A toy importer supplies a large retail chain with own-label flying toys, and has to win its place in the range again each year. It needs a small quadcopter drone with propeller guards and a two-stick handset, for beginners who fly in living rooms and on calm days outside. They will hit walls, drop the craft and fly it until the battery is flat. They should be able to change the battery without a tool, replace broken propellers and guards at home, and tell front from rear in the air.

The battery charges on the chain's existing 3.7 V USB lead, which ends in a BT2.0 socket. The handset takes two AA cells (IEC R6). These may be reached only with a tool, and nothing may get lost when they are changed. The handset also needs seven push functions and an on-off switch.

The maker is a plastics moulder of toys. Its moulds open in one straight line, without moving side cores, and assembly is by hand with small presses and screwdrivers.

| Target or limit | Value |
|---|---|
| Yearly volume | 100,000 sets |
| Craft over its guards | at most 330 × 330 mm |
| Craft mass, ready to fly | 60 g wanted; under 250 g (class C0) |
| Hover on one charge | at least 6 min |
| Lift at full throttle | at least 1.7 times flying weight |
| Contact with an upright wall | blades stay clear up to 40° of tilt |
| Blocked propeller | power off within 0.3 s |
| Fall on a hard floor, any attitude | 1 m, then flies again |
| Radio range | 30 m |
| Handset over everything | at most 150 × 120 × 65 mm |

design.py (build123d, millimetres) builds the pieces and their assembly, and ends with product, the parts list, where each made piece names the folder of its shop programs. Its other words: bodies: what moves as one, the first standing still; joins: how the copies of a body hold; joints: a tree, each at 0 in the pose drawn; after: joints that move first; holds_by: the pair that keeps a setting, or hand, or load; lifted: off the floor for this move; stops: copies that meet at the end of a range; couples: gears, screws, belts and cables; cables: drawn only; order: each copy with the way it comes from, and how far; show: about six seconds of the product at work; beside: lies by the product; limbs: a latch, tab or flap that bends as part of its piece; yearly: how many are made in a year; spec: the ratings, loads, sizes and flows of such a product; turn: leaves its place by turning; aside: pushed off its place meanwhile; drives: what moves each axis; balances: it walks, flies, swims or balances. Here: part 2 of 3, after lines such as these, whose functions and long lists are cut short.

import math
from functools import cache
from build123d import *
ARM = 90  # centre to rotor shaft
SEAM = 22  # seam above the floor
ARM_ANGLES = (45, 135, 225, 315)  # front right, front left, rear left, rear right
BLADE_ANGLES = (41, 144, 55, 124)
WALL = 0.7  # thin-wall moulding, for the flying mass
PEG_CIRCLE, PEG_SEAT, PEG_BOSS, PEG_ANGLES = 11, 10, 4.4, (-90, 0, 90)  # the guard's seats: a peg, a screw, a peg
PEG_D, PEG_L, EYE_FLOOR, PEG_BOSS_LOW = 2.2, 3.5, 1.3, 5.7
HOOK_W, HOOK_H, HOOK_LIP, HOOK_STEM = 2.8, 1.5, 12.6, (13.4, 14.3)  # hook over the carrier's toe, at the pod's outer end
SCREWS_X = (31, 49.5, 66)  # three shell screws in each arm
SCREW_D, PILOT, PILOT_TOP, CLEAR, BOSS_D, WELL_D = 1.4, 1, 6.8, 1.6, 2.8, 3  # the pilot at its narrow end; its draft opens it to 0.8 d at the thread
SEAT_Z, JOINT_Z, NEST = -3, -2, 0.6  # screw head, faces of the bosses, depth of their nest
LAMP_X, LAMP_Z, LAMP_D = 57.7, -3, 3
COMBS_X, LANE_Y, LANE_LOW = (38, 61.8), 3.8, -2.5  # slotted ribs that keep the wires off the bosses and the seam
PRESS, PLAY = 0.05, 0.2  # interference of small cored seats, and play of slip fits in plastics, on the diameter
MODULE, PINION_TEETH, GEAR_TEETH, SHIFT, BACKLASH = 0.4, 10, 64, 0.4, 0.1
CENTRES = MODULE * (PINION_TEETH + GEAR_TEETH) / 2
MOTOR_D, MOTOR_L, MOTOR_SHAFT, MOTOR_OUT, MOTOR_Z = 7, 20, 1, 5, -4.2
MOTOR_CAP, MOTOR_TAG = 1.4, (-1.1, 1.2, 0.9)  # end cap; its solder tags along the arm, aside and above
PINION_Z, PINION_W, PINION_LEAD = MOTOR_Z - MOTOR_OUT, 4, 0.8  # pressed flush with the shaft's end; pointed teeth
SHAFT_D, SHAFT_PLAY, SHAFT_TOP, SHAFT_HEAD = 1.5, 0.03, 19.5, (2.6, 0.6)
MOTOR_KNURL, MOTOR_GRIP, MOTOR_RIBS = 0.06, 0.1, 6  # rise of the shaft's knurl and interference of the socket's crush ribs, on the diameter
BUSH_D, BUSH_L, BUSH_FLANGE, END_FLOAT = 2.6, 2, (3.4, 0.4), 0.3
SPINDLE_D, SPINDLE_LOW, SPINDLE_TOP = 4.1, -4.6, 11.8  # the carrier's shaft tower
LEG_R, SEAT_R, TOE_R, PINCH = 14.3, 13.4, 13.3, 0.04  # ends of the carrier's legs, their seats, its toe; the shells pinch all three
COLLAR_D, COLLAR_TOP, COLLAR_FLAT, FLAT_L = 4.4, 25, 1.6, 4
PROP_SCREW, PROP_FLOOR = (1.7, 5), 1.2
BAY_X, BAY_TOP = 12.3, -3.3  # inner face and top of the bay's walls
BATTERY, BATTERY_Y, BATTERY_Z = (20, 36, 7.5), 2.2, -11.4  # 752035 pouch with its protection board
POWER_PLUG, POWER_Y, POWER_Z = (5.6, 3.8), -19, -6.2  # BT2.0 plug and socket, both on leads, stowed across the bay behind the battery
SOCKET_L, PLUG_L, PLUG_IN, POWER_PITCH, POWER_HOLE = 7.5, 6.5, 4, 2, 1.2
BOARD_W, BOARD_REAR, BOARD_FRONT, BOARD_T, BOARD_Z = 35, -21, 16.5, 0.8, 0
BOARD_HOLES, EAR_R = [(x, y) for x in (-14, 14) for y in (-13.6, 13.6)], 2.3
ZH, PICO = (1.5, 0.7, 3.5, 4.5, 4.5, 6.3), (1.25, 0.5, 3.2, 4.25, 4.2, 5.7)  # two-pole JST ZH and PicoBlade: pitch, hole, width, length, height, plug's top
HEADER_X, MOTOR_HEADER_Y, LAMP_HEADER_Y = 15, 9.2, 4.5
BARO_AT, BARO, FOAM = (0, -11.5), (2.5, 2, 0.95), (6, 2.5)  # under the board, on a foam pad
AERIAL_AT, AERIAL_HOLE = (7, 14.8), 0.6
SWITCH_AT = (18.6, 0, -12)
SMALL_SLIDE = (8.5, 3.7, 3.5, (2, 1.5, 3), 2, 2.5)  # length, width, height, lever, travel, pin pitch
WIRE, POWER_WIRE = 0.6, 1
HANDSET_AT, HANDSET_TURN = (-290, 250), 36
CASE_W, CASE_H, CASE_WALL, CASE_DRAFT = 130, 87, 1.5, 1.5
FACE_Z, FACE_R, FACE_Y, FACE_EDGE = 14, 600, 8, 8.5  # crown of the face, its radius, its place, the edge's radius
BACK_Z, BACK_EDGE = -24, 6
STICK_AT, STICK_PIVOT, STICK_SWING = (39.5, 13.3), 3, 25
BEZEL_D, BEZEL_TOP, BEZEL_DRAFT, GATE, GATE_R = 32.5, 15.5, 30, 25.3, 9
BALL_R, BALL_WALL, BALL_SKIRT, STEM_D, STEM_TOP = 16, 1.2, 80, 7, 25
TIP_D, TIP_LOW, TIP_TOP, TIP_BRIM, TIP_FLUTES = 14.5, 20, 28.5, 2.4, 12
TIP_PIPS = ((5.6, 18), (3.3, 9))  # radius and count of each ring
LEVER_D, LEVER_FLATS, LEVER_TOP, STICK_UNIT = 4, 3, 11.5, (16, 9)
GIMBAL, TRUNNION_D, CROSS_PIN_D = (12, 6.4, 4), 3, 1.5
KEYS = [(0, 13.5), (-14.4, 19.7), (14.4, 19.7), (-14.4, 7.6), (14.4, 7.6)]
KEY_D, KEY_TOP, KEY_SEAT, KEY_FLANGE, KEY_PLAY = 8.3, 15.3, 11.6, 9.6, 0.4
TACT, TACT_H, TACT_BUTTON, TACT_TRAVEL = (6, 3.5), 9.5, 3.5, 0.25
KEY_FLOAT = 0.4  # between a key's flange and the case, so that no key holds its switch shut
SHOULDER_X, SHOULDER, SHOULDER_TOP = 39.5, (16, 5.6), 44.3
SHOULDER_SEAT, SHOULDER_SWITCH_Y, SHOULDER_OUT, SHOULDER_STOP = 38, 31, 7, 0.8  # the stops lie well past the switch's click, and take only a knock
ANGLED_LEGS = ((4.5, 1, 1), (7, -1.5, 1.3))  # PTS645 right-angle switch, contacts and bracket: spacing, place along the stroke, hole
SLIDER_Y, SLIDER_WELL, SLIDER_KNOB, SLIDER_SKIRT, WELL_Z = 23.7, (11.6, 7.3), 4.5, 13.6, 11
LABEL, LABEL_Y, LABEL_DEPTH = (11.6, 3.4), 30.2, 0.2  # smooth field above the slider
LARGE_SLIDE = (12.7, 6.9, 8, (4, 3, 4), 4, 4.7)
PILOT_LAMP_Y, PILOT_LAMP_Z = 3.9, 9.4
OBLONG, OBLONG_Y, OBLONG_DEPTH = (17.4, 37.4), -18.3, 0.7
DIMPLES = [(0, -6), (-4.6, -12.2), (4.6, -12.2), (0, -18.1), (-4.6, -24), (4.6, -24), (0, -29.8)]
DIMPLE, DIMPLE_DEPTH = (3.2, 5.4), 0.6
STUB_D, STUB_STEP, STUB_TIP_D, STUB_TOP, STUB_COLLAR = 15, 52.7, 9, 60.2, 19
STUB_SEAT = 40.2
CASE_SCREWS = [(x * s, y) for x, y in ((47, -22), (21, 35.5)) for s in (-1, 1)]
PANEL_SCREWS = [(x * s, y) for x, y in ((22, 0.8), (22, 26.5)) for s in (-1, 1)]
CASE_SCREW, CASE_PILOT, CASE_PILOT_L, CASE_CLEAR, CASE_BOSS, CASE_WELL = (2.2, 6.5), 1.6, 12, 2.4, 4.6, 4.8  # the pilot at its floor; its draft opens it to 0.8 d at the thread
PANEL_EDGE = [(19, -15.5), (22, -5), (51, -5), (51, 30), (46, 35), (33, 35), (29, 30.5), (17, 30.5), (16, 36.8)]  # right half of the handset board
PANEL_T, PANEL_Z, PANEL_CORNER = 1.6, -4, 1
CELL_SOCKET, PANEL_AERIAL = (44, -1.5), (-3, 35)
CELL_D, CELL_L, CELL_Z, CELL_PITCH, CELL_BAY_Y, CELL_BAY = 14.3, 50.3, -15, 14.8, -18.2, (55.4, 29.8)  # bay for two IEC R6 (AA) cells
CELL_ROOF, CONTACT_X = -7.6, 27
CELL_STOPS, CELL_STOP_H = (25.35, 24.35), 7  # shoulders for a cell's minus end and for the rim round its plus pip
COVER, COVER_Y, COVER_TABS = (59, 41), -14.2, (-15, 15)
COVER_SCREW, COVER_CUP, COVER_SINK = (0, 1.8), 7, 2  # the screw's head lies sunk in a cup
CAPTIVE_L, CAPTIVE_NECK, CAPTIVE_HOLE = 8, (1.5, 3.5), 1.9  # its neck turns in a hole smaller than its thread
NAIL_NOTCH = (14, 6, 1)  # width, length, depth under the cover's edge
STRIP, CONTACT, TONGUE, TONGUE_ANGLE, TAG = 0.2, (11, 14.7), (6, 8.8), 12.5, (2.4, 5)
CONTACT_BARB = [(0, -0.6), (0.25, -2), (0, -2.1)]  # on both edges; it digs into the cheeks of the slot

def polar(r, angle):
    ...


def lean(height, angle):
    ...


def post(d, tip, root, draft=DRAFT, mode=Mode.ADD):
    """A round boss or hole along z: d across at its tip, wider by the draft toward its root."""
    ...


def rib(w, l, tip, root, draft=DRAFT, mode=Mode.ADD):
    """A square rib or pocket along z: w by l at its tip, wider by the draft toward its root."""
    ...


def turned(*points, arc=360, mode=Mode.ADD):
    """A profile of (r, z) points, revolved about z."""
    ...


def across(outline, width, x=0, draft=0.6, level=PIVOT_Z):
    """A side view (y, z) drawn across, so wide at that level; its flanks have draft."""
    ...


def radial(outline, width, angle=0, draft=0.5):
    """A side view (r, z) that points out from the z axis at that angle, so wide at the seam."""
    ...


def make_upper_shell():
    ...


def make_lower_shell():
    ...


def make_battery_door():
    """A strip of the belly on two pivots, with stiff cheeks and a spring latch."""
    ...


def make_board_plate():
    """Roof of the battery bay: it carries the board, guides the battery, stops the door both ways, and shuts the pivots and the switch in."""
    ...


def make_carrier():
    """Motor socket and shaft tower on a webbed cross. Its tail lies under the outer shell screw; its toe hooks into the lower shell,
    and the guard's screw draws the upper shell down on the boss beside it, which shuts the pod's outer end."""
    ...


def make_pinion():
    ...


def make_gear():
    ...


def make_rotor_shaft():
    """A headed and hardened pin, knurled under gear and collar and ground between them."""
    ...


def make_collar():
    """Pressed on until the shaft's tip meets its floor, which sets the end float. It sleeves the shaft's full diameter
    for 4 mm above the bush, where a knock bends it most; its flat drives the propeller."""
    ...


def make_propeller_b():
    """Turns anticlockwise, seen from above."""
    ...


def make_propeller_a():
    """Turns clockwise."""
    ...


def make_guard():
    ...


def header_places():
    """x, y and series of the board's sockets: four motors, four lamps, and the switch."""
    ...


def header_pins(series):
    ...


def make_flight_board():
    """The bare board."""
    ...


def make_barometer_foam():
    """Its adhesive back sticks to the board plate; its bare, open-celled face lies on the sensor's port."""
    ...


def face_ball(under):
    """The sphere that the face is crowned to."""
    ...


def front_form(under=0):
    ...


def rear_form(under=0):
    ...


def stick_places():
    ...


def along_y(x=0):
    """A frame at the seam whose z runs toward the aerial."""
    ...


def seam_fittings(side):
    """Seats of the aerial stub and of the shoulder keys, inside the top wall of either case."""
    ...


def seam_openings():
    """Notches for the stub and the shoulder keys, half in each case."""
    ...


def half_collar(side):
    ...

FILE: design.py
@cache
def front_outside():
    with BuildPart() as panel:
        with BuildSketch(Plane.XY.offset(FACE_Z / 2)):
            with Locations((0, OBLONG_Y)):
                SlotOverall(OBLONG[1], OBLONG[0], rotation=90)
        extrude(amount=FACE_Z)
        add(front_form(OBLONG_DEPTH), mode=Mode.SUBTRACT)
    with BuildPart() as dimples:
        with BuildSketch(Plane.XY.offset(FACE_Z / 2)):
            with Locations(DIMPLES):
                RectangleRounded(*DIMPLE, 1.2)
        extrude(amount=FACE_Z)
        add(face_ball(OBLONG_DEPTH + DIMPLE_DEPTH), mode=Mode.SUBTRACT)
    with BuildPart() as label:
        with Locations((0, LABEL_Y)):
            rib(*LABEL, FACE_Z / 2, FACE_Z + 1, 0)
        add(face_ball(LABEL_DEPTH), mode=Mode.SUBTRACT)
    with BuildPart() as case:
        with Locations(stick_places()):
            post(BEZEL_D, BEZEL_TOP, BEZEL_TOP - 4, BEZEL_DRAFT)
            post(BEZEL_D + 2 * lean(4, BEZEL_DRAFT), BEZEL_TOP - 4, 5, 3)
        fillet(case.edges().group_by(Axis.Z)[-1], 0.8)
        add(front_form())
        add(half_collar(1))
        add([panel.part, dimples.part, label.part], mode=Mode.SUBTRACT)
    return case.part


@cache
def front_inside():
    with BuildPart() as backing:  # the wall follows the sunk panel
        with BuildSketch(Plane.XY.offset(FACE_Z / 2)):
            with Locations((0, OBLONG_Y)):
                SlotOverall(OBLONG[1] + 2, OBLONG[0] + 2, rotation=90)
        extrude(amount=FACE_Z)
        add(front_form(CASE_WALL + OBLONG_DEPTH), mode=Mode.SUBTRACT)
    with BuildPart() as room:
        add(front_form(CASE_WALL))
        add(backing.part, mode=Mode.SUBTRACT)
        with Locations(stick_places()):
            post(BEZEL_D - 2, BEZEL_TOP - CASE_WALL, BEZEL_TOP - 6, 20)
        with Locations(KEYS):
            post(KEY_FLANGE + 0.8, KEY_SEAT, FACE_Z, mode=Mode.SUBTRACT)
        with Locations((0, SLIDER_Y)):
            rib(SLIDER_WELL[0] + 2.2, SLIDER_WELL[1] + 2.2, WELL_Z - 1.2, FACE_Z, mode=Mode.SUBTRACT)
        with Locations(CASE_SCREWS + PANEL_SCREWS):
            post(CASE_BOSS + 2 * lean(PANEL_Z, 0.5), 0, FACE_Z, 0.5, Mode.SUBTRACT)
        seam_fittings(1)
    return room.part


@cache
def front_openings():
    with BuildPart() as holes:
        with BuildSketch(Plane.XY.offset(BEZEL_TOP - 3)):
            with Locations(stick_places()):
                RectangleRounded(GATE, GATE, GATE_R)
        extrude(amount=4)
        with Locations(KEYS):
            post(KEY_D + KEY_PLAY, KEY_SEAT - 0.5, KEY_TOP, 0.5)
        with Locations((0, SLIDER_Y)):
            rib(*SLIDER_WELL, WELL_Z, KEY_TOP, 8)
            rib(SLIDER_KNOB + LARGE_SLIDE[4] + 0.8, SLIDER_KNOB + 0.6, WELL_Z - 2, WELL_Z + 1, 0)
        with Locations((0, PILOT_LAMP_Y)):
            post(LAMP_D + 0.3, KEY_SEAT, KEY_TOP, 0)
    return holes.solids()


def make_handset_front():
    with BuildPart() as case:
        add(front_outside())
        add(front_inside(), mode=Mode.SUBTRACT)
        with Locations(CASE_SCREWS + PANEL_SCREWS):
            post(CASE_BOSS, PANEL_Z, 0, 0.5)
            post(CASE_PILOT, PANEL_Z + CASE_PILOT_L, PANEL_Z, 0.5, Mode.SUBTRACT)
        add([*front_openings(), *seam_openings()], mode=Mode.SUBTRACT)
    return case.part


def cell_rows():
    return [CELL_BAY_Y + s * CELL_PITCH / 2 for s in (-1, 1)]


BRIDGE_W = CELL_PITCH + CONTACT[0]
COVER_SEAT = BACK_Z + CASE_WALL
NOTCH_AT = (0, COVER_Y + COVER[1] / 2 + NAIL_NOTCH[1] / 2 - 1.5)
CAPTIVE_TIP = BACK_Z + COVER_SINK + CAPTIVE_L


@cache
def rear_inside():
    with BuildPart() as room:
        add(rear_form(CASE_WALL))
        with Locations((0, CELL_BAY_Y)):
            rib(CELL_BAY[0] + 2.6, CELL_BAY[1] + 2.6, CELL_ROOF + 1.3, BACK_Z, mode=Mode.SUBTRACT)
        with Locations((0, COVER_Y)):
            rib(COVER[0] + 3, COVER[1] + 3, COVER_SEAT + 1.3, BACK_Z, mode=Mode.SUBTRACT)
        with Locations([(x, COVER_Y - COVER[1] / 2 - 1.3) for x in COVER_TABS]):  # room for the cover's tabs
            rib(8, 2.2, COVER_SEAT, COVER_SEAT + 2)
        with Locations(COVER_SCREW):
            post(CASE_BOSS, CAPTIVE_TIP + 2, BACK_Z, mode=Mode.SUBTRACT)
            post(COVER_CUP + 3.2, COVER_SEAT + COVER_SINK + 1.3, BACK_Z, mode=Mode.SUBTRACT)
            with Locations((0, -CASE_BOSS / 2 - 0.6)):
                rib(1.2, 3.2, COVER_SEAT + COVER_SINK + 7, BACK_Z, mode=Mode.SUBTRACT)
        with Locations(NOTCH_AT):
            rib(NAIL_NOTCH[0] + 3, NAIL_NOTCH[1] + 3, COVER_SEAT + NAIL_NOTCH[2] + 1.3, BACK_Z, mode=Mode.SUBTRACT)
        key_back = SHOULDER_SEAT - 1 - SHOULDER_STOP
        for x in (s * SHOULDER_X + u * SHOULDER[0] / 2 for s in (-1, 1) for u in (-1, 1)):  # stops behind both ends of each shoulder key, tied to the top wall
            low = -SHOULDER[1] / 2 - KEY_PLAY
            stop = [(key_back - 1.3, 0), (key_back, 0), (key_back + 0.03, low), (CASE_H / 2, low), (CASE_H / 2, BACK_Z), (key_back - 1.5, BACK_Z)]
            add(across(stop, 1.3, x, 0.5), mode=Mode.SUBTRACT)
        with Locations(CASE_SCREWS):
            post(CASE_WELL + 2.4, PANEL_Z + 1, BACK_Z, 0.5, Mode.SUBTRACT)
            post(CASE_BOSS + 0.3, PANEL_Z, 0)
        seam_fittings(-1)
    return room.part


@cache
def rear_openings():
    with BuildPart() as bay:
        with Locations((0, CELL_BAY_Y)):
            rib(*CELL_BAY, CELL_ROOF, BACK_Z - 1, 0.5)
        grips = [(1, y, CONTACT[0]) for y in cell_rows()] + [(-1, CELL_BAY_Y, BRIDGE_W)]
        for side, y, width in grips:  # cheeks for the barbs at each contact's edges
            with Locations([(side * (CONTACT_X + 0.25), y + s * ((width - PRESS) / 2 + 1.3)) for s in (-1, 1)]):
                rib(3, 2.6, CELL_ROOF - 3, CELL_ROOF + 1, 0, Mode.SUBTRACT)
        for side, stops in ((1, CELL_STOPS), (-1, CELL_STOPS[::-1])):
            for y, stop in zip(cell_rows(), stops):  # a pad behind each tongue; beside it, shoulders that stop the cell before the tongue yields
                with Locations((side * (CONTACT_X + 1.1), y)):
                    rib(2, TONGUE[0] - 0.8, CELL_ROOF - CONTACT[1], CELL_ROOF + 1, 0.4, Mode.SUBTRACT)
                back, low, near = CONTACT_X - STRIP + PRESS / 2, CELL_ROOF - CELL_STOP_H, TONGUE[0] / 2 + TONGUE_SLOT
                shoulder = [(stop - 0.05, CELL_ROOF + 1), (stop, low + 1.2), (stop + 0.6, low), (back - 0.07, low), (back, CELL_ROOF + 1)]
                add([Pos(0, y + s * (near + 2.1)) * radial(shoulder, 4.3, 90 - 90 * side, -0.5) for s in (-1, 1)], mode=Mode.SUBTRACT)
    with BuildPart() as holes:
        add(bay.part)
        with BuildSketch(Plane.XY.offset(COVER_SEAT)):
            with Locations((0, COVER_Y)):
                RectangleRounded(COVER[0] + 0.5, COVER[1] + 0.5, 2.2)
        extrude(amount=-3)
        with Locations([(x, COVER_Y - COVER[1] / 2 + 0.7) for x in COVER_TABS]):  # way of the cover's tabs
            rib(7.8, 2, COVER_SEAT + 1.8, COVER_SEAT - 0.5)
        with Locations([(CONTACT_X - 0.55, y) for y in cell_rows()]):  # the solder tags pass the roof
            rib(1.1, TAG[0] + 0.6, CELL_ROOF + 2, CELL_ROOF - 0.5, 0)
        with Locations(COVER_SCREW):
            post(CASE_PILOT, CAPTIVE_TIP + 0.8, COVER_SEAT - 1, 0.5)
            post(COVER_CUP + 0.6, COVER_SEAT + COVER_SINK, COVER_SEAT - 1, 5)
        with Locations(NOTCH_AT):  # a nail reaches under the cover's edge
            rib(*NAIL_NOTCH[:2], COVER_SEAT + NAIL_NOTCH[2], BACK_Z - 1, 5)
        with Locations(CASE_SCREWS):
            post(CASE_WELL, PANEL_Z - 1.5, BACK_Z - 1, 0.5)
            post(CASE_CLEAR, PANEL_Z + 0.5, PANEL_Z - 2, 0)
    return holes.solids()


@cache
def rear_outside():
    with BuildPart() as case:
        add([rear_form(), half_collar(-1)])
    return case.part


def make_handset_rear():
    """With the cell bay and the wells of the case screws."""
    with BuildPart() as case:
        add(rear_outside())
        add(rear_inside(), mode=Mode.SUBTRACT)
        add([*rear_openings(), *seam_openings()], mode=Mode.SUBTRACT)
    return case.part


def make_cell_cover():
    """Hooked in by two tabs and held by a captive screw, which lifts it as it is undone."""
    edge = COVER_Y - COVER[1] / 2
    with BuildPart() as cover:
        with BuildSketch(Plane.XY.offset(BACK_Z)):
            with Locations((0, COVER_Y)):
                RectangleRounded(*COVER, 2)
        extrude(amount=CASE_WALL)
        with Locations(COVER_SCREW):
            post(COVER_CUP, COVER_SEAT + COVER_SINK, COVER_SEAT, 5)
            post(CASE_WELL - 0.2, BACK_Z + COVER_SINK, BACK_Z, 2, Mode.SUBTRACT)
            post(CAPTIVE_HOLE, COVER_SEAT + COVER_SINK, BACK_Z, 0, Mode.SUBTRACT)
        for x in COVER_TABS:
            with BuildSketch(Plane.YZ.offset(x)):
                Polygon((edge + 1.2, COVER_SEAT), (edge + 1.1, COVER_SEAT + 1.2), (edge - 1.6, COVER_SEAT + 1.2), (edge - 1.6, COVER_SEAT + 0.3),
                        (edge - 0.6, COVER_SEAT + 0.05), (edge, COVER_SEAT + 0.05), (edge, COVER_SEAT), align=None)
            extrude(amount=3.5, both=True)
    return cover.part


# ---- Handset controls
def lever_section(less=0):
    with BuildSketch() as section:
        Circle((LEVER_D - less) / 2)
        Rectangle(LEVER_D, LEVER_FLATS - less, mode=Mode.INTERSECT)
    return section.sketch


def make_stick_dome():
    """Built about the stick's pivot."""
    with BuildPart() as stick:
        Sphere(BALL_R)
        Sphere(BALL_R - BALL_WALL, mode=Mode.SUBTRACT)
        split(bisect_by=Plane.XY.offset(polar(BALL_R, BALL_SKIRT)[0]))
        post(STEM_D - 0.5, 5.2, BALL_R - 0.8)
        post(STEM_D, STEM_TOP - 3.5, BALL_R - 1, 3)
        post(STEM_D, STEM_TOP - 0.5, STEM_TOP - 3.5, 0)
        post(STEM_D - 2 * lean(0.5, 30), STEM_TOP, STEM_TOP - 0.5, 30)
        extrude(lever_section(2 * PRESS).moved(Pos(0, 0, LEVER_TOP - 3)), 3, mode=Mode.SUBTRACT)
        post(LEVER_D + 0.1, LEVER_TOP - 3, 5, mode=Mode.SUBTRACT)
        post(STEM_D - 3.2, BALL_R - 2, STEM_TOP, 0.5, Mode.SUBTRACT)
    return stick.part


def make_stick_tip():
    brim = TIP_TOP - TIP_BRIM
    with BuildPart() as tip:
        with BuildSketch(Plane.XY.offset(brim)):
            Circle(TIP_D / 2 - 0.55)
            with PolarLocations(TIP_D / 2 - 1.8, TIP_FLUTES):
                Circle(1.8)
        extrude(amount=TIP_TOP - brim)
        post(STEM_D + 2.2, TIP_LOW, brim, 18)
        post(STEM_D + PLAY, STEM_TOP, TIP_LOW + 1.5, 0, Mode.SUBTRACT)  # cemented on the stem
        post(STEM_D + 0.3, TIP_LOW + 1.5, TIP_LOW, 3, Mode.SUBTRACT)
        post(STEM_D - 1.2, TIP_TOP - 1.8, STEM_TOP, mode=Mode.SUBTRACT)
        for r, count in TIP_PIPS:  # pips for the thumb
            with PolarLocations(r, count):
                post(0.7, TIP_TOP + 0.4, TIP_TOP, 25)
    return tip.part


KEY_SHOULDER = KEY_SEAT - KEY_FLOAT


def make_face_key():
    """It sits on its switch, and its flange keeps it in the case."""
    button = PANEL_Z + TACT_H
    with BuildPart() as key:
        post(KEY_D - 0.1, KEY_TOP, KEY_SHOULDER, 0.5)
        fillet(key.edges().group_by(Axis.Z)[-1], 0.7)
        post(KEY_FLANGE, KEY_SHOULDER - 1, KEY_SHOULDER, 0)
        post(TACT_BUTTON + 2.2, button - 2.5, KEY_SHOULDER - 1)
        post(TACT_BUTTON + PLAY, button, button - 2.5, 0, Mode.SUBTRACT)
        post(TACT_BUTTON + PLAY, button - 2.2, button - 2.5, 30, Mode.SUBTRACT)
        post(TACT_BUTTON - 0.9, KEY_TOP - 1.8, button, 0.5, Mode.SUBTRACT)
    return key.part


def make_shoulder_key():
    """Built along its stroke."""
    button, low = SHOULDER_SWITCH_Y + SHOULDER_OUT, SHOULDER_SEAT - 1
    with BuildPart() as key:
        with BuildSketch(Plane.XY.offset(SHOULDER_SEAT)):
            RectangleRounded(*SHOULDER, 1.2)
        extrude(amount=SHOULDER_TOP - SHOULDER_SEAT, taper=1)
        fillet(key.edges().group_by(Axis.Z)[-1], 0.8)
        rib(SHOULDER[0] + 2.4, SHOULDER[1], low, SHOULDER_SEAT, 0)
        post(TACT_BUTTON + 2, button - 2.5, low)
        post(TACT_BUTTON + PLAY, button, button - 2.5, 0, Mode.SUBTRACT)
        post(TACT_BUTTON - 0.9, SHOULDER_TOP - 1.4, button, 0.5, Mode.SUBTRACT)
        with GridLocations(10, 0, 2, 1):
            rib(3.2, SHOULDER[1] - 2.8, SHOULDER_TOP - 1.4, low, mode=Mode.SUBTRACT)
    return key.part


def make_slider():
    height, (lx, ly, lz) = LARGE_SLIDE[2:4]
    top = PANEL_Z + height + lz
    with BuildPart() as slider:
        rib(SLIDER_KNOB - 0.2, SLIDER_KNOB - 0.2, FACE_Z - 0.5, top + 1.2)
        rib(SLIDER_SKIRT, ly + 3, top + 1.2, top + 0.2, 0)
        rib(lx + 2.2, ly + 2.2, top - 2.8, top + 0.2)
        rib(lx + PLAY, ly + PLAY, top, top - 2.8, 0, Mode.SUBTRACT)
        rib(1.8, 1.8, FACE_Z - 2, top, mode=Mode.SUBTRACT)
        with GridLocations(1.4, 0, 3, 1):  # ridges for the finger
            rib(0.6, SLIDER_KNOB - 0.8, FACE_Z - 0.2, FACE_Z - 0.5, 15)
    return slider.part


def make_aerial_stub():
    """Built along its own axis."""
    with BuildPart() as stub:
        post(STUB_D - 0.4, STUB_STEP, STUB_SEAT)
        fillet(stub.edges().group_by(Axis.Z)[-1], 1.2)
        post(STUB_TIP_D - 0.2, STUB_TOP, STUB_STEP)
        fillet(stub.edges().group_by(Axis.Z)[-1], 1.6)
        post(STUB_D + 2.4, STUB_SEAT - 1.3, STUB_SEAT, 0)
        post(STUB_D - 3, STUB_STEP - 1.3, STUB_SEAT - 1.3, mode=Mode.SUBTRACT)
        post(STUB_TIP_D - 2.8, STUB_TOP - 1.4, STUB_STEP - 1.3, mode=Mode.SUBTRACT)
    return stub.part


def stick_pins():
    """Three pins for each potentiometer of a stick unit, then the four legs of its frame."""
    side = STICK_UNIT[0] / 2
    return [(-side - 1.5, p) for p in (-2.5, 0, 2.5)] + [(p, -side - 1.5) for p in (-2.5, 0, 2.5)] + [(x, y) for x in (-6.5, 6.5) for y in (-5, 5)]


def shoulder_pins(side):
    """x, y and hole of a shoulder switch's two contacts, then of its bracket's two legs."""
    return [(side * SHOULDER_X + s * apart / 2, SHOULDER_SWITCH_Y + along, hole) for apart, along, hole in ANGLED_LEGS for s in (-1, 1)]


def cell_socket_pins():
    return [(CELL_SOCKET[0] + p, CELL_SOCKET[1]) for p in header_pins(ZH)]


def panel_pins():
    """x, y and hole of every pin that the handset's controls put through its board."""
    return ([(x + u, y + v, 1) for x, y in stick_places() for u, v in stick_pins()]
            + [(k * LARGE_SLIDE[5], SLIDER_Y, 1.6) for k in (-1, 0, 1)]
            + shoulder_pins(-1) + shoulder_pins(1)
            + [(u, PILOT_LAMP_Y, 0.9) for u in (-1.27, 1.27)]
            + [(*at, ZH[1]) for at in cell_socket_pins()] + [(*PANEL_AERIAL, AERIAL_HOLE)])


def make_handset_board():
    with BuildPart() as board:
        with BuildSketch() as outline:
            Polygon(*PANEL_EDGE, *[(-x, y) for x, y in PANEL_EDGE[::-1]], align=None)
            fillet(outline.vertices(), PANEL_CORNER)
            for x, y, d in panel_pins() + [(*at, CASE_CLEAR) for at in PANEL_SCREWS]:
                with Locations((x, y)):
                    Circle(d / 2, mode=Mode.SUBTRACT)
        extrude(amount=PANEL_T)
    return board.part


# ---- Cell contacts: flat in x and y, the tongue bent up toward the cell; y = 0 lies on the bay's roof.
TONGUE_ROOT, TONGUE_BEND, TONGUE_SLOT = -CONTACT[1] + 1.2, 5 * STRIP, 0.7


def contact(width, tongues, tag):
    with BuildPart() as strip:
        with BuildSketch() as flat:
            Rectangle(width, CONTACT[1], align=(Align.CENTER, Align.MAX))
            for s in (-1, 1):
                Polygon(*[(s * (width / 2 + u), v) for u, v in CONTACT_BARB][::-s], align=None)
            if tag:
                Rectangle(*TAG, align=(Align.CENTER, Align.MIN))
            with Locations([(x, TONGUE_ROOT) for x in tongues]):
                Rectangle(TONGUE[0] + 2 * TONGUE_SLOT, TONGUE[1] + TONGUE_SLOT, align=(Align.CENTER, Align.MIN), mode=Mode.SUBTRACT)
        extrude(amount=STRIP)
        centre = Vector(TONGUE_ROOT + 0.5, STRIP + TONGUE_BEND)
        for x in tongues:
            with BuildSketch(Plane.YZ.offset(x)):
                with BuildLine():
                    for r in (TONGUE_BEND, TONGUE_BEND + STRIP):
                        Line((TONGUE_ROOT, centre.Y - r), (centre.X, centre.Y - r))
                        bend = CenterArc(centre, r, -90, TONGUE_ANGLE)
                        Line(bend @ 1, bend @ 1 + polar(TONGUE[1] - 0.7, TONGUE_ANGLE))
                    tip = bend @ 1 + polar(TONGUE[1] - 0.7, TONGUE_ANGLE)
                    Line(tip, tip + polar(STRIP, TONGUE_ANGLE + 90))
                    Line((TONGUE_ROOT, 0), (TONGUE_ROOT, STRIP))
                make_face()
            extrude(amount=TONGUE[0] / 2, both=True)
    return strip.part


def make_cell_contact():
    return contact(CONTACT[0], [0], True)


def make_cell_bridge():
    return contact(BRIDGE_W, [-CELL_PITCH / 2, CELL_PITCH / 2], False)


# ---- Bought parts
def make_screw(d, length):
    """Pan-head screw for plastics, cross recess."""
    r, h = 0.95 * d, 0.83 * d
    with BuildPart() as screw:
        turned((0, -length), (0.1 * d, -length), (d / 2, 0.8 * d - length), (d / 2, 0), (r, 0), (r, 0.58 * h), (0.68 * r, h), (0, h))
        with PolarLocations(0, 2, 0, 180):
            rib(0.5 * d, 0.18 * d, 0.35 * h, h + 0.1, 8, Mode.SUBTRACT)
    return screw.part


def make_cover_screw():
    """Captive: below its head the thread is left off."""
    d, (neck, length) = CASE_SCREW[0], CAPTIVE_NECK
    with BuildPart() as screw:
        add(make_screw(d, CAPTIVE_L))
        turned((neck / 2, 0), (d, 0), (d, -length), (neck / 2, -length), mode=Mode.SUBTRACT)
    return screw.part


def make_bush():
    with BuildPart() as bush:
        turned((SHAFT_D / 2, -BUSH_L), (BUSH_D / 2 - 0.1, -BUSH_L), (BUSH_D / 2, 0.2 - BUSH_L), (BUSH_D / 2, 0),
               (BUSH_FLANGE[0] / 2, 0), (BUSH_FLANGE[0] / 2, BUSH_FLANGE[1]), (SHAFT_D / 2, BUSH_FLANGE[1]))
    return bush.part


def make_motor_can():
    """Front face on z = 0, shaft down."""
    with BuildPart() as can:
        post(MOTOR_D, 0, MOTOR_L - MOTOR_CAP, 0)
        fillet(can.edges().group_by(Axis.Z)[0], 0.4)
        post(2.5, -0.5, 0, 0)
        post(MOTOR_SHAFT + 0.06, -0.5, MOTOR_L - 2.5, 0, Mode.SUBTRACT)
    return can.part


def make_motor_cap():
    x, y, z = MOTOR_TAG
    with BuildPart() as cap:
        post(MOTOR_D - 0.2, MOTOR_L - MOTOR_CAP, MOTOR_L, 0)
        chamfer(cap.edges().group_by(Axis.Z)[-1], 0.4)
        with Locations((x, -y), (x, y)):
            rib(0.8, 0.4, MOTOR_L + z, MOTOR_L, 0)
    return cap.part


def make_motor_shaft():
    with BuildPart() as shaft:
        post(MOTOR_SHAFT, -MOTOR_OUT, MOTOR_L - 2.6, 0)
        chamfer(shaft.edges().group_by(Axis.Z)[0], 0.1)
        with PolarLocations(MOTOR_SHAFT / 2 - 0.05, 8):  # straight knurl under the pinion
            rib(0.1 + MOTOR_KNURL, 0.12, PINION_Z - MOTOR_Z + 0.3, PINION_Z - MOTOR_Z + PINION_W - 0.5, 0)
    return shaft.part


def make_lamp(legs):
    """3 mm LED, flange on z = 0."""
    with BuildPart() as lamp:
        post(LAMP_D, 5.2, 1, 0)
        fillet(lamp.edges().group_by(Axis.Z)[-1], 1.45)
        post(3.8, 0, 1, 0)
        with GridLocations(2.54, 0, 2, 1):
            rib(0.45, 0.45, -legs, 0, 0)
    return lamp.part


def make_barometer():
    with BuildPart() as sensor:
        rib(*BARO[:2], 0, BARO[2], 0)
        with Locations((0.7, 0.5)):  # port
            post(0.3, BARO[2] - 0.3, BARO[2], 0, Mode.SUBTRACT)
    return sensor.part


def make_battery():
    w, l, t = BATTERY
    with BuildPart() as cell:
        rib(w, l, 0, t, 0)
        fillet(cell.edges().filter_by(Axis.Y), 1.6)
        fillet(cell.faces().sort_by(Axis.Y)[-1].edges(), 0.7)
    return cell.part


def make_battery_socket():
    """On the craft's flying lead; its mouth lies on z = 0 and faces down."""
    l, w = POWER_PLUG
    with BuildPart() as socket:
        rib(l, w, 0, SOCKET_L, 0)
        rib(l - 1.05, w - 1.05, 0, PLUG_IN, 0, Mode.SUBTRACT)
        with Locations((0, w / 2 - 0.5)):  # keyway
            rib(1.1, 1.2, 0, PLUG_IN, 0, Mode.SUBTRACT)
        with GridLocations(0, w, 1, 2):  # hollows for finger and thumb
            rib(l, 0.6, PLUG_IN + 0.6, SOCKET_L - 1, 0, Mode.SUBTRACT)
    return socket.part


def make_battery_plug():
    l, w = POWER_PLUG
    with BuildPart() as plug:
        rib(l, w, -PLUG_L, 0, 0)
        with GridLocations(0, w, 1, 2):  # hollows for finger and thumb
            rib(l, 0.6, 1 - PLUG_L, -1, 0, Mode.SUBTRACT)
        rib(l - 1, w - 1, 0, PLUG_IN - 0.1, 0)
        with Locations((0, w / 2 - 0.5)):
            rib(0.9, 0.6, 0, PLUG_IN - 0.1, 0)
    return plug.part


def make_header(series):
    _, hole, width, length, height, _ = series
    with BuildPart() as header:
        rib(width, length, 0, height, 0)
        rib(width - 1, length - 1, 1.5, height, 0, Mode.SUBTRACT)
        with Locations((width / 2 - 0.25, 0)):  # keyway
            rib(1, 1.1, 2, height, 0, Mode.SUBTRACT)
        with Locations([(0, y) for y in header_pins(series)]):
            post(hole - 0.2, -2.2, 0, 0)
    return header.part


def make_plug(series):
    _, _, width, length, height, top = series
    with BuildPart() as plug:
        rib(width - 0.96, length - 0.96, 1.5, height, 0)
        rib(width - 0.5, length - 0.3, height, top, 0)
        with Locations((width / 2 - 0.55, 0)):
            rib(0.6, 0.9, 2.2, height, 0)
    return plug.part


def make_slide_body(size):
    length, width, height, (lx, ly, lz), travel, pitch = size
    with BuildPart() as body:
        rib(length, width, 0, height, 0)
        rib(lx + travel, ly + 0.1, height - 1, height, 0, Mode.SUBTRACT)
        with GridLocations(pitch, 0, 3, 1):
            rib(pitch / 4, 0.4, -3.2, 0, 0)
    return body.part


def make_slide_lever(size):
    """At the -x end of its travel: on."""
    length, width, height, (lx, ly, lz), travel, pitch = size
    with BuildPart() as lever:
        with Locations((-travel / 2, 0)):
            rib(lx, ly, height - 0.95, height + lz, 0)
    return lever.part


def make_tact_body(angled):
    """Its button stands along +z; the angled one has its legs at +y, the other its surface-mount feet at +x and -x."""
    w, h = TACT
    with BuildPart() as body:
        rib(w, w, 0, h, 0)
        post(TACT_BUTTON + 0.2, h - 1.3, h, 0, Mode.SUBTRACT)
        if angled:
            with Locations((0, (w / 2 - PANEL_Z) / 2)):
                rib(w, -PANEL_Z - w / 2, 0, h, 0)
            (contacts, front, _), (bracket, back, _) = ANGLED_LEGS
            with Locations((0, 1.5 - PANEL_Z)):
                with GridLocations(contacts, 0, 2, 1):
                    rib(0.7, 3, front - 0.15, front + 0.15, 0)
                with GridLocations(bracket, 0, 2, 1):
                    rib(0.4, 3, back - 0.45, back + 0.45, 0)
            with Locations((0, -PANEL_Z - 1.2)):  # the bracket: a strap across the front, and two cheeks that stand on the board
                rib(bracket + 0.4, 2.2, h - 0.4, h, 0)
                with GridLocations(bracket, 0, 2, 1):
                    rib(0.4, 2.4, back - 0.5, h, 0)
        else:
            with GridLocations(w + 1.4, 4.5, 2, 2):
                rib(1.4, 0.7, 0, 0.3, 0)
    return body.part


def make_tact_button(top):
    with BuildPart() as button:
        post(TACT_BUTTON, TACT[1] - 0.8, top, 0)
        chamfer(button.edges().group_by(Axis.Z)[-1], 0.15)
    return button.part


def make_stick_unit():
    """Gimbal frame with two potentiometers, standing on the board."""
    (w, h), pivot = STICK_UNIT, STICK_PIVOT - PANEL_Z
    with BuildPart() as unit:
        rib(w, w, 0, h, 0)
        with PolarLocations(w / 2 + 1.5, 2, 180, 180):
            rib(3, 9, 0, h, 0)
        rib(GIMBAL[0] + 0.1, GIMBAL[1] + 2.6, 2, h, 0, Mode.SUBTRACT)
        with Locations(Location((0, 0, pivot), (0, 90, 0))):
            Cylinder(TRUNNION_D / 2 + 0.03, w, mode=Mode.SUBTRACT)
        with Locations(stick_pins()):
            post(0.7, -3, 0, 0)
    return unit.part


def make_stick_gimbal():
    """It rocks about x in the frame; the lever rocks about y in it."""
    with BuildPart() as gimbal:
        Box(*GIMBAL)
        Cylinder(TRUNNION_D / 2, STICK_UNIT[0] - 0.2, rotation=(0, 90, 0))
        Box(2 * LEVER_D, LEVER_D + 0.1, GIMBAL[2], mode=Mode.SUBTRACT)
        Cylinder(CROSS_PIN_D / 2 + 0.03, GIMBAL[1], rotation=(90, 0, 0), mode=Mode.SUBTRACT)
    return gimbal.part


def make_stick_lever():
    with BuildPart() as lever:
        post(LEVER_D, -GIMBAL[2] / 2, LEVER_TOP - 3.2, 0)
        Cylinder(CROSS_PIN_D / 2, GIMBAL[1], rotation=(90, 0, 0))
        extrude(lever_section(), LEVER_TOP)
    return lever.part

def make_cell():
    r = CELL_D / 2
    with BuildPart() as cell:
        turned((0, 0), (r - 0.4, 0), (r, 0.5), (r, CELL_L - 1.7), (r - 0.4, CELL_L - 1.2), (2.55, CELL_L - 1.2), (2.55, CELL_L), (0, CELL_L))
    return cell.part


# ---- Places
CRAFT = Pos(0, 0, SEAM)
ARMS = [CRAFT * Rot(0, 0, a) for a in ARM_ANGLES]
PODS = [arm * Pos(ARM, 0) for arm in ARMS]
ROTORS = [pod * Rot(0, 0, blade - a) for pod, blade, a in zip(PODS, BLADE_ANGLES, ARM_ANGLES)]
MOTORS = [pod * Pos(-CENTRES, 0, MOTOR_Z) for pod in PODS]
LAMPS = [arm * Location((LAMP_X, 0, LAMP_Z + 1), (180, 0, 0)) for arm in ARMS]
BOARD_TOP = BOARD_Z + BOARD_T
HEADERS = [CRAFT * Pos(x, y, BOARD_TOP) for x, y, _ in header_places()]
POWER = CRAFT * Plane(((SOCKET_L - PLUG_L) / 2, POWER_Y, POWER_Z), x_dir=(0, 0, 1), z_dir=(-1, 0, 0)).location
SWITCH = CRAFT * Pos(SWITCH_AT) * Pos(0, 0, SMALL_SLIDE[2]) * Rot(180, 0, 90)
HANDSET = Pos(*HANDSET_AT) * Rot(0, 0, HANDSET_TURN) * Rot(90 - CASE_DRAFT, 0, 0) * Pos(0, CASE_H / 2, 0)
PIVOTS = [HANDSET * Pos(*at, STICK_PIVOT) for at in stick_places()]
STICKS = [PIVOTS[0] * Rot(-STICK_SWING, 0, 0), PIVOTS[1]]
KEY_PLACES = [HANDSET * Pos(at) for at in KEYS]
SHOULDERS = [HANDSET * along_y(s * SHOULDER_X) for s in (-1, 1)]
SLIDE = HANDSET * Pos(0, SLIDER_Y, PANEL_Z) * Rot(0, 0, 180)
FLIP = Rot(180, 0, 0)
CELL_HEADER = HANDSET * Pos(*CELL_SOCKET, PANEL_Z - PANEL_T) * FLIP * Rot(0, 0, 90)


def contact_place(side, y):
    return HANDSET * Plane((side * CONTACT_X, y, CELL_ROOF), x_dir=(0, -side, 0), z_dir=(-side, 0, 0)).location


if __name__ == "__main__":
    carrier, bush, gear, pinion, shaft, collar, guard = make_carrier(), make_bush(), make_gear(), make_pinion(), make_rotor_shaft(), make_collar(), make_guard()
    can, cap, motor_shaft, lamp = make_motor_can(), make_motor_cap(), make_motor_shaft(), make_lamp(4)
    propeller_a, propeller_b = make_propeller_a(), make_propeller_b()
    shell_screw, board_screw, prop_screw, case_screw = make_screw(SCREW_D, 6), make_screw(SCREW_D, 8), make_screw(*PROP_SCREW), make_screw(*CASE_SCREW)
    guard_screw, header, plug, small_header, small_plug = make_screw(SCREW_D, 10), make_header(ZH), make_plug(ZH), make_header(PICO), make_plug(PICO)
    unit, gimbal, lever, dome, tip = make_stick_unit(), make_stick_gimbal(), make_stick_lever(), make_stick_dome(), make_stick_tip()
    key, tact, tact_button = make_face_key(), make_tact_body(False), make_tact_button(TACT_H)
    shoulder, angled, angled_button = make_shoulder_key(), make_tact_body(True), make_tact_button(SHOULDER_OUT)
    cell, cell_contact = make_cell(), make_cell_contact()
    assembly = Compound(children=[
        CRAFT * make_lower_shell(),  # Lower shell-1
        CRAFT * make_upper_shell(),  # Upper shell-1
        CRAFT * make_battery_door(),  # Battery door-1
        CRAFT * make_board_plate(),  # Board plate-1
        CRAFT * Pos(0, BATTERY_Y, BATTERY_Z) * make_battery(),  # Battery-1
        POWER * make_battery_socket(),  # Battery socket-1
        POWER * make_battery_plug(),  # Battery plug-1
        CRAFT * Pos(0, 0, BOARD_Z) * make_flight_board(),  # Flight board-1
        CRAFT * Pos(*BARO_AT, BOARD_Z) * FLIP * make_barometer(),  # Barometer-1
        CRAFT * Pos(*BARO_AT, BAY_TOP + WALL) * make_barometer_foam(),  # Barometer foam-1
        *[CRAFT * Pos(*at, BOARD_TOP) * board_screw for at in BOARD_HOLES],  # Board screw
        *[place * header for place in HEADERS[:4]],  # Arm socket
        *[place * plug for place in HEADERS[:4]],  # Arm plug
        *[place * small_header for place in HEADERS[4:8]],  # Lamp socket
        *[place * small_plug for place in HEADERS[4:8]],  # Lamp plug
        HEADERS[8] * small_header,  # Switch socket-1
        HEADERS[8] * small_plug,  # Switch plug-1
        SWITCH * make_slide_body(SMALL_SLIDE),  # Power switch-1
        SWITCH * make_slide_lever(SMALL_SLIDE),  # Power switch lever-1
        *[place * lamp for place in LAMPS[:2]],  # Front lamp
        *[place * lamp for place in LAMPS[2:]],  # Rear lamp
        *[pod * carrier for pod in PODS],  # Carrier
        *[pod * end * bush for end in (Pos(0, 0, SPINDLE_TOP), Pos(0, 0, SPINDLE_LOW) * FLIP) for pod in PODS],  # Bush
        *[place * can for place in MOTORS],  # Motor can
        *[place * cap for place in MOTORS],  # Motor cap
        *[place * motor_shaft for place in MOTORS],  # Motor shaft
        *[pod * Pos(-CENTRES, 0, PINION_Z) * pinion for pod in PODS],  # Pinion
        *[pod * Rot(0, 0, 180 / GEAR_TEETH) * gear for pod in PODS],  # Gear
        *[place * shaft for place in ROTORS],  # Rotor shaft
        *[place * collar for place in ROTORS],  # Collar
        *[place * propeller_a for place in ROTORS[1::2]],  # Propeller A
        *[place * propeller_b for place in ROTORS[::2]],  # Propeller B
        *[place * Pos(0, 0, COLLAR_TOP + PROP_FLOOR) * prop_screw for place in ROTORS],  # Propeller screw
        *[pod * guard for pod in PODS[:2]],  # Front guard
        *[pod * guard for pod in PODS[2:]],  # Rear guard
        *[pod * Pos(PEG_CIRCLE, 0, PEG_SEAT + EYE_FLOOR) * guard_screw for pod in PODS],  # Guard screw
        *[arm * Pos(x, 0, SEAT_Z) * FLIP * shell_screw for x in SCREWS_X for arm in ARMS],  # Shell screw
        HANDSET * make_handset_rear(),  # Handset rear-1
        HANDSET * make_handset_front(),  # Handset front-1
        HANDSET * make_cell_cover(),  # Cell cover-1
        HANDSET * Pos(0, 0, PANEL_Z - PANEL_T) * make_handset_board(),  # Handset board-1
        HANDSET * along_y() * make_aerial_stub(),  # Aerial stub-1
        CELL_HEADER * header,  # Cell socket-1
        CELL_HEADER * plug,  # Cell plug-1
        PIVOTS[0] * Pos(0, 0, PANEL_Z - STICK_PIVOT) * unit,  # Throttle unit-1
        STICKS[0] * gimbal,  # Throttle gimbal-1
        STICKS[0] * lever,  # Throttle lever-1
        PIVOTS[1] * Pos(0, 0, PANEL_Z - STICK_PIVOT) * unit,  # Stick unit-1
        STICKS[1] * gimbal,  # Stick gimbal-1
        STICKS[1] * lever,  # Stick lever-1
        *[place * dome for place in STICKS],  # Stick dome
        *[place * tip for place in STICKS],  # Stick tip
        *[place * Pos(0, 0, PANEL_Z) * tact for place in KEY_PLACES],  # Key switch
        *[place * Pos(0, 0, PANEL_Z) * tact_button for place in KEY_PLACES],  # Key switch button
        *[place * key for place in KEY_PLACES],  # Face key
        *[place * Pos(0, 0, SHOULDER_SWITCH_Y) * angled for place in SHOULDERS],  # Shoulder switch
        *[place * Pos(0, 0, SHOULDER_SWITCH_Y) * angled_button for place in SHOULDERS],  # Shoulder switch button
        *[place * shoulder for place in SHOULDERS],  # Shoulder key
        SLIDE * make_slide_body(LARGE_SLIDE),  # Handset switch-1
        SLIDE * make_slide_lever(LARGE_SLIDE),  # Handset switch lever-1
        HANDSET * Pos(LARGE_SLIDE[4] / 2, SLIDER_Y) * make_slider(),  # Slider-1
        HANDSET * Pos(0, PILOT_LAMP_Y, PILOT_LAMP_Z) * make_lamp(PILOT_LAMP_Z - PANEL_Z + 3),  # Pilot lamp-1
        *[contact_place(1, y) * cell_contact for y in cell_rows()],  # Cell contact
        contact_place(-1, CELL_BAY_Y) * make_cell_bridge(),  # Cell bridge-1
        *[HANDSET * Location((s * CELL_L / 2, y, CELL_Z), (0, -90 * s, 0)) * cell for s, y in zip((1, -1), cell_rows())],  # Cell
        *[HANDSET * Pos(*at, PANEL_Z - PANEL_T) * FLIP * case_screw for at in PANEL_SCREWS],  # Handset board screw
        *[HANDSET * Pos(*at, PANEL_Z - 1.5) * FLIP * case_screw for at in CASE_SCREWS],  # Case screw
        HANDSET * Pos(*COVER_SCREW, BACK_Z + COVER_SINK) * FLIP * make_cover_screw(),  # Cover screw-1
    ])


# ---- Electrics
# Rails: the battery (3.7 V, 400 mAh, 25 C: 10 A) feeds VBAT through its keyed 9 A plug and the craft's flying lead: 2.3 A in hover, 5.8 A at full throttle.
#   The power switch passes VBAT to the regulator, which gives 3.0 V, 40 mA to controller, gyro, barometer and radio.
#   With the switch off, resistors pull every gate low and the motors stop; so does the radio's stop command.
# Each motor (1.05 ohm; 1.45 A at full throttle, 3.5 A blocked): VBAT, its own 2 A plug, two leads in the arm, and back through
#   its own 5 A MOSFET with a freewheel diode, and the common 10 milliohm shunt. The controller reads the shunt every millisecond:
#   it ramps the pulse width at a start so that the four stay under 8 A, and stops all four within 0.2 s when they draw
#   1 A more than their pulse widths call for. One blocked rotor adds 2 A (20 mV), and warms its motor by under 2 K before that.
# Each lamp (8 mA): VBAT, a resistor, a smaller plug that fits no motor's socket, two leads, and back through one transistor that blinks all four.
# Gyro, barometer and radio sit on the flight board; the aerial is a quarter-wave wire. There are no brakes or encoders.
# Handset: two AA cells (3 V, 40 mA), their contacts, two long leads with a keyed plug, a 200 mA resettable fuse, the slide switch, then controller,
#   radio, sticks, keys, lamp and buzzer. A diode across the rail trips the fuse if the cells are reversed. The aerial's far end is open.
UP, DOWN, OUT, IN = (0, 0, 1), (0, 0, -1), (1, 0, 0), (-1, 0, 0)


def spot(place, *at):
    return [round(v, 3) for v in (place * Pos(*at)).position]


def shift(place, *move):
    return [round(v, 4) for v in (place * Pos(*move)).position - place.position]


def way(place, *direction):
    return shift(place, *Vector(direction).normalized())


def wire(d, colour, *legs):
    """Each leg is a frame with its points and directions."""
    return {"d": d, "finish": f"{colour} pvc", "through": [["frame", spot(place, *at), way(place, *to)] for place, points in legs for at, to in points]}


def arm_wires(k):
    """The motor's pair lies in the combs on one side of the screw bosses, the lamp's pair on the other."""
    tag, aside, high = MOTOR_TAG
    rise, end, top = ARM - CENTRES - MOTOR_D / 2 - 0.35, ARM - CENTRES + tag - 0.5, MOTOR_Z + MOTOR_L + high - 0.2
    low = LANE_LOW + WIRE / 2 + 0.1
    for n, colours in ((k, ("red", "blue") if k % 2 else ("white", "black")), (k + 4, ("yellow", "green"))):
        x, y, series = header_places()[n]
        side = math.copysign(1, x * y) * (1 if series is ZH else -1)
        for pin, outer, colour in zip(header_pins(series), (-1, 1), colours):
            plug, lane = (x, y + math.copysign(1, y) * pin, BOARD_TOP + series[5]), side * (LANE_Y + outer * WIRE / 2)
            start = (Rot(0, 0, -ARM_ANGLES[k]) * Pos(plug)).position
            toward = Vector(SCREWS_X[0] - start.X, lane - start.Y).normalized()
            run = [(start + 3 * toward + (0, 0, 3), toward), ((SCREWS_X[0], lane, 2.5), (1, 0, -1)), ((COMBS_X[0], lane, low), OUT), ((SCREWS_X[1], lane, low), OUT)]
            if series is ZH:
                run += [((COMBS_X[1], lane, low), OUT), ((SCREWS_X[-1] + 0.6, lane - 0.4 * side, 1.2), (1, -0.35 * side, 1.3)),
                        ((rise, outer * side * aside, 10), UP), ((rise, outer * side * aside, top - (end - rise)), UP), ((end, outer * side * aside, top), OUT)]
            else:
                run += [((LAMP_X + outer * 1.27, 0, LAMP_Z + 3), (0, -side, 0))]
            yield wire(WIRE, colour, (CRAFT, [(plug, UP)]), (ARMS[k], run))


def battery_wires():
    """Both leads lie in loops beside the latch, so that plug and socket come 20 mm out of the belly and are parted there."""
    end, r, back = (SOCKET_L + PLUG_L) / 2, 3.1 * POWER_WIRE, BATTERY_Y - BATTERY[1] / 2
    for s, colour in ((1, "red"), (-1, "black")):
        z, pad = POWER_Z + s * POWER_PITCH / 2, s * POWER_PITCH / 2
        x, y = -end - r, POWER_Y - 2 * r - (s < 0) * POWER_WIRE
        over = Vector(x - pad, y - POWER_Y)
        yield wire(POWER_WIRE, colour, (CRAFT, [((pad, POWER_Y, BOARD_TOP), UP), ((pad, POWER_Y, 3), UP), (((x + pad) / 2, (y + POWER_Y) / 2, 3 + over.length / 2), over),
                                                ((x, y, 3), DOWN), ((x, y, z + r), DOWN), ((x, y + r, z), (0, 1, 0)), ((-end, POWER_Y, z), OUT)]))
        x, y, low = end + r + 0.3, POWER_Y - r - 1.2, BATTERY_Z + 2.4
        yield wire(POWER_WIRE, colour, (CRAFT, [((x - 1.6 + 0.6 * s, back, low), (0, -1, 0)), ((x - 1.6 + 0.6 * s, y, low), (0, -1, 0)), ((x - 0.6 + 0.6 * s, y - r, low + r), UP),
                                                ((x + 0.4 + 0.6 * s, y, low + 2 * r), (0, 1, 0)), ((end, POWER_Y, z), IN)]))


def cell_wires():
    """Long enough for the two cases to lie side by side while the plug is put in; they coil beside the cell bay."""
    for row, colour, (x, y) in zip(cell_rows()[::-1], ("red", "black"), cell_socket_pins()):
        top, deep, wide = PANEL_Z - PANEL_T - ZH[5], BACK_Z + 6, x + 12
        yield wire(POWER_WIRE, colour, (HANDSET, [((CONTACT_X, row, CELL_ROOF + TAG[1] - 1), OUT), ((CONTACT_X + 4, row, CELL_ROOF + TAG[1] - 1), OUT),
                                                  ((CASE_SCREWS[1][0], x - 56, -10), (1, 0, -0.6)), ((wide, y - 1, deep), (0, 1, 0)), ((wide, y + 14, deep), (0, 1, 0)),
                                                  ((x + 6, y + 20, deep), IN), ((x, y + 14, deep), (0, -1, 0)), ((x, y + 6, deep), (0, -1, 0)), ((x, y, top), UP)]))


def cables():
    for k in range(4):
        yield from arm_wires(k)
    yield from battery_wires()
    for pin, terminal in zip(header_pins(PICO), (0, SMALL_SLIDE[5])):  # the middle pin, and the one on the side where the lever stands
        top, sx = BOARD_TOP + PICO[5], SWITCH_AT[0]
        yield wire(WIRE, "orange", (CRAFT, [((sx, terminal, SWITCH_AT[2] + SMALL_SLIDE[2] + 3), UP), ((sx + 0.8, pin, top), UP),
                                            (((sx + 0.8 + HEADER_X) / 2, pin, top + 2.2), IN), ((HEADER_X, pin, top), DOWN)]))
    yield wire(WIRE, "grey", (CRAFT, [((*AERIAL_AT, BOARD_TOP), UP), ((AERIAL_AT[0] - 5, AERIAL_AT[1], 9), IN), ((AERIAL_AT[0] - 20, AERIAL_AT[1], 9), IN)]))
    yield from cell_wires()
    yield wire(WIRE, "grey", (HANDSET, [((*PANEL_AERIAL, PANEL_Z), UP), ((PANEL_AERIAL[0], PANEL_AERIAL[1] + 4, 0), (0, 1, 0)),
                                        ((0, STUB_STEP - 2, 0), (0, 1, 0)), ((0, STUB_TOP - 3, 0), (0, 1, 0))]))


# ---- Product
def made(name, material, finish, **more):
    return {name: {"folder": name.lower().replace(" ", "_"), "material": material, "finish": finish, **more}}


def bought(what, *parts, **more):
    """One unit: name, material, finish and grams of each of its parts."""
    return {name: {"bought": what, "material": material, "finish": finish, "grams": grams, **more} for name, material, finish, grams in parts}


def each(name, numbers):
    return [f"{name}-{n}" for n in numbers]


def put(copies, direction, travel, place=CRAFT):
    return {"put": [copies] if isinstance(copies, str) else copies, "from": way(place, *direction), "travel": travel}


def group(name, *steps_):
    return {"group": name, "steps": list(steps_)}


def first(*copies):
    return {"put": list(copies)}


def slide(name, place, axis, travel):
    return {"name": name, "type": "slide", "on": "frame", "moves": name, "at": spot(place, 0, 0, 0), "axis": way(place, *axis), "range": [0, travel]}


def stick_joints(n, fore, side, forward):
    """The two crossed axes of a stick that stands so far forward. Only the throttle keeps its setting; the others spring back to the middle."""
    gimbal, stick, place = f"{SIDES[n]} gimbal", f"{SIDES[n]} stick", STICKS[n - 1]
    hinge = {"type": "hinge", "at": spot(place, 0, 0, 0)}
    return [{"name": fore, **hinge, "on": "frame", "moves": gimbal, "axis": way(place, *IN), "range": [-STICK_SWING - forward, STICK_SWING - forward],
             "holds_by": ["Throttle gimbal-1", "Throttle unit-1"] if fore == "throttle" else "hand"},
            {"name": side, **hinge, "on": gimbal, "moves": stick, "axis": way(place, 0, 1, 0), "range": [-STICK_SWING, STICK_SWING], "holds_by": "hand"}]


FOUR, TWO, FIVE = range(1, 5), (1, 2), range(1, 6)
CORNERS = dict(zip(FOUR, ("front right", "front left", "rear left", "rear right")))
SIDES, UNITS = {1: "left", 2: "right"}, {1: "Throttle", 2: "Stick"}
PROPELLERS = {1: "Propeller B-1", 2: "Propeller A-1", 3: "Propeller B-2", 4: "Propeller A-2"}
LAMP_COPIES = each("Front lamp", TWO) + each("Rear lamp", TWO)
SOCKETS, PLUGS = ([*each(f"Arm {half}", FOUR), *each(f"Lamp {half}", FOUR), f"Switch {half}-1"] for half in ("socket", "plug"))
CONTACT_COPIES = [*each("Cell contact", TWO), "Cell bridge-1"]
BLACK, RED, GREY = "#222222 plastic", "#e01f1f plastic", "#3c3c3c plastic"
# The motor (1.05 ohm) gives 0.715 mN m an ampere beyond its idle 0.1 A, through 6.4 to 1 at 90 %: 3.3 mN m at 0.9 A and 5700 rpm, 5.5 mN m at 1.45 A.
# A propeller takes 2.8 mN m in hover (3200 rpm, 19 g of thrust), and loads the drive to its peak at 4500 rpm (37 g).
ROTOR_TORQUE, ROTOR_PEAK, ROTOR_RPM = 0.0033, 0.0055, 5700
CRAFT_GRAMS = 60
HANDSET_GRAMS = 145  # an estimate, with two cells


def drive_steps(n):
    """The motor goes in first; the gear then slips up into the pointed pinion, free to turn, before the collar is pressed."""
    return [
        group(f"gear shaft {n}", first(f"Rotor shaft-{n}"), put(f"Gear-{n}", UP, 30)),
        group(f"motor {n}", first(f"Motor can-{n}", f"Motor cap-{n}", f"Motor shaft-{n}"), put(f"Pinion-{n}", DOWN, 6)),
        group(f"drive {n}", first(f"Carrier-{n}"), put(f"Bush-{n}", UP, 5), put(f"Bush-{n + 4}", DOWN, 5), put(f"@motor {n}", UP, 25),
              put(f"@gear shaft {n}", DOWN, 28), put(f"Collar-{n}", UP, 10)),
    ]


def hook_in(n):
    """The drive comes down tail high, slides its toe under the hook, and drops its tail into the screw boss."""
    pod = PODS[n - 1]
    return {"put": [f"@drive {n}"], "turn": {"at": spot(pod, HOOK_LIP, 0, 0), "axis": way(pod, 0, 1, 0), "angle": 1.1},
            "path": [shift(pod, HOOK_LIP - TOE_R - 0.1, 0, 0), shift(pod, 0, 0, 15)]}


FLIGHT = [(1, 1, 1, 1), (2, 2, 3, 3), (2, 3, 3, 2), (3, 2, 3, 2), (3, 3, 3, 3)]


def spin(move):
    return {f"{CORNERS[n]} rotor": (1 if n % 2 else -1) * 360 * sum(turns[n - 1] for turns in FLIGHT[:move]) for n in FOUR}


product = {
    "name": "Y20 toy quadcopter with propeller guards and handset",
    "yearly": 100000,
    "pieces": {
        **made("Lower shell", "ABS", BLACK), **made("Upper shell", "ABS", RED), **made("Battery door", "ABS", BLACK),
        **made("Board plate", "PA6", "light grey plastic"), **made("Carrier", "PA6", BLACK),
        **made("Pinion", "PA6", "white plastic"), **made("Gear", "acetal (POM)", "white plastic"), **made("Collar", "acetal (POM)", "#c8c8c8 plastic"),
        **made("Rotor shaft", "bolt steel 23MnB4", "nickel"),
        **made("Propeller A", "PP", GREY), **made("Propeller B", "PP", GREY), **made("Front guard", "PP", "#ffd21f plastic"), **made("Rear guard", "PP", BLACK),
        **made("Flight board", "FR4", "green"), **made("Barometer foam", "foam", "black foam"),
        **made("Handset front", "ABS", BLACK), **made("Handset rear", "ABS", BLACK), **made("Cell cover", "ABS", BLACK), **made("Aerial stub", "ABS", BLACK),
        **made("Stick dome", "ABS", BLACK), **made("Stick tip", "ABS", BLACK), **made("Face key", "ABS", BLACK), **made("Shoulder key", "ABS", BLACK),
        **made("Slider", "ABS", BLACK), **made("Handset board", "FR4", "green"),
        **made("Cell contact", "stainless spring steel 301", "nickel", flexible=True),
        **made("Cell bridge", "stainless spring steel 301", "nickel", flexible=True),
        **bought("coreless motor 7 x 20, knurled shaft 1, 3.7 V, 48000 rpm free, 1.4 A",
                 ("Motor can", "steel", "nickel", 3.2), ("Motor cap", "PA6", "blue plastic", 0.11), ("Motor shaft", "stainless steel", "steel", 0.18)),
        **bought("flanged sintered bush 1.5 x 2.6 x 2.4, flange 3.4 x 0.4", ("Bush", "sintered bronze", "bronze", 0.07)),
        **bought("lithium polymer pouch cell 752035, 3.7 V, 400 mAh, 25 C, with protection board and thermistor",
                 ("Battery", "foil pouch, lithium polymer", "silver foil", 10)),
        **bought("barometric sensor BMP280, 2.5 x 2 x 0.95", ("Barometer", "stainless steel", "steel", 0.01)),
        **bought("battery plug BT2.0, 2 poles, keyed, 9 A", ("Battery plug", "PA6", "white plastic", 0.15)),
        **bought("battery socket BT2.0 for a lead, 2 poles, keyed, 9 A", ("Battery socket", "PA6", "white plastic", 0.17)),
        **bought("board header ZH, 2 poles, 1.5 mm pitch, 2 A", *[(f"{use} socket", "PA6", "white plastic", 0.06) for use in ("Arm", "Cell")]),
        **bought("crimp plug ZH, 2 poles, keyed, 2 A", *[(f"{use} plug", "PA6", "white plastic", 0.05) for use in ("Arm", "Cell")]),
        **bought("board header PicoBlade, 2 poles, 1.25 mm pitch, 1 A", *[(f"{use} socket", "PA6", "white plastic", 0.05) for use in ("Lamp", "Switch")]),
        **bought("crimp plug PicoBlade, 2 poles, keyed, 1 A", *[(f"{use} plug", "PA6", "white plastic", 0.04) for use in ("Lamp", "Switch")]),
        **bought("slide switch SPDT, 8.5 x 3.7, 2 mm travel, lever 3",
                 ("Power switch", "zinc steel", "zinc steel", 0.24), ("Power switch lever", "pom", BLACK, 0.04)),
        **bought("LED 3 mm blue, 20 mA", ("Front lamp", "epoxy", "clear blue", 0.07)),
        **bought("LED 3 mm red, 20 mA", ("Rear lamp", "epoxy", "clear red", 0.07)),
        **bought("LED 3 mm red, 20 mA, long legs", ("Pilot lamp", "epoxy", "#e02020 plastic", 0.12)),
        **bought("thumb joystick for a throttle, 2 x 10k potentiometer, friction fore and aft, centring spring across",
                 ("Throttle unit", "zinc steel", "zinc steel", 3.9), ("Throttle gimbal", "pom", "white plastic", 0.3), ("Throttle lever", "pom", BLACK, 0.4)),
        **bought("thumb joystick, 2 x 10k potentiometer, centring springs on both axes",
                 ("Stick unit", "zinc steel", "zinc steel", 3.9), ("Stick gimbal", "pom", "white plastic", 0.3), ("Stick lever", "pom", BLACK, 0.4)),
        **bought("tactile switch 6 x 6 x 9.5, surface mount, 1.6 N",
                 ("Key switch", "pa6", BLACK, 0.25), ("Key switch button", "pom", "grey plastic", 0.09)),
        **bought("tactile switch 6 x 6 x 7, right angle, 1.6 N",
                 ("Shoulder switch", "pa6", BLACK, 0.35), ("Shoulder switch button", "pom", "grey plastic", 0.06)),
        **bought("slide switch SPDT, 12.7 x 6.9, 4 mm travel, lever 4",
                 ("Handset switch", "zinc steel", "zinc steel", 1.54), ("Handset switch lever", "pom", BLACK, 0.3)),
        "Cell": {"bought": "CELL AA", "grams": 23},
        "Shell screw": {"bought": "TAPPING 1.4x6"}, "Board screw": {"bought": "TAPPING 1.4x8"},
        # the collar's flat takes the propeller's torque, so one hand of thread serves both senses
        "Propeller screw": {"bought": "TAPPING 1.7x5", "finish": "blackened steel"},
        "Guard screw": {"bought": "TAPPING 1.4x10", "finish": "blackened steel"},
        **{name: {"bought": "TAPPING 2.2x6.5"} for name in ("Handset board screw", "Case screw")},
        **bought("captive pan-head screw for plastics 2.2 x 8, cross recess, neck 1.5 x 3.5", ("Cover screw", "steel", "zinc steel", 0.3),
                 threads=[{"male": True, "d": CASE_SCREW[0], "pitch": -0.8, "from": [0, 0, -CAPTIVE_NECK[1]], "to": [0, 0, -CAPTIVE_L]}]),
    },
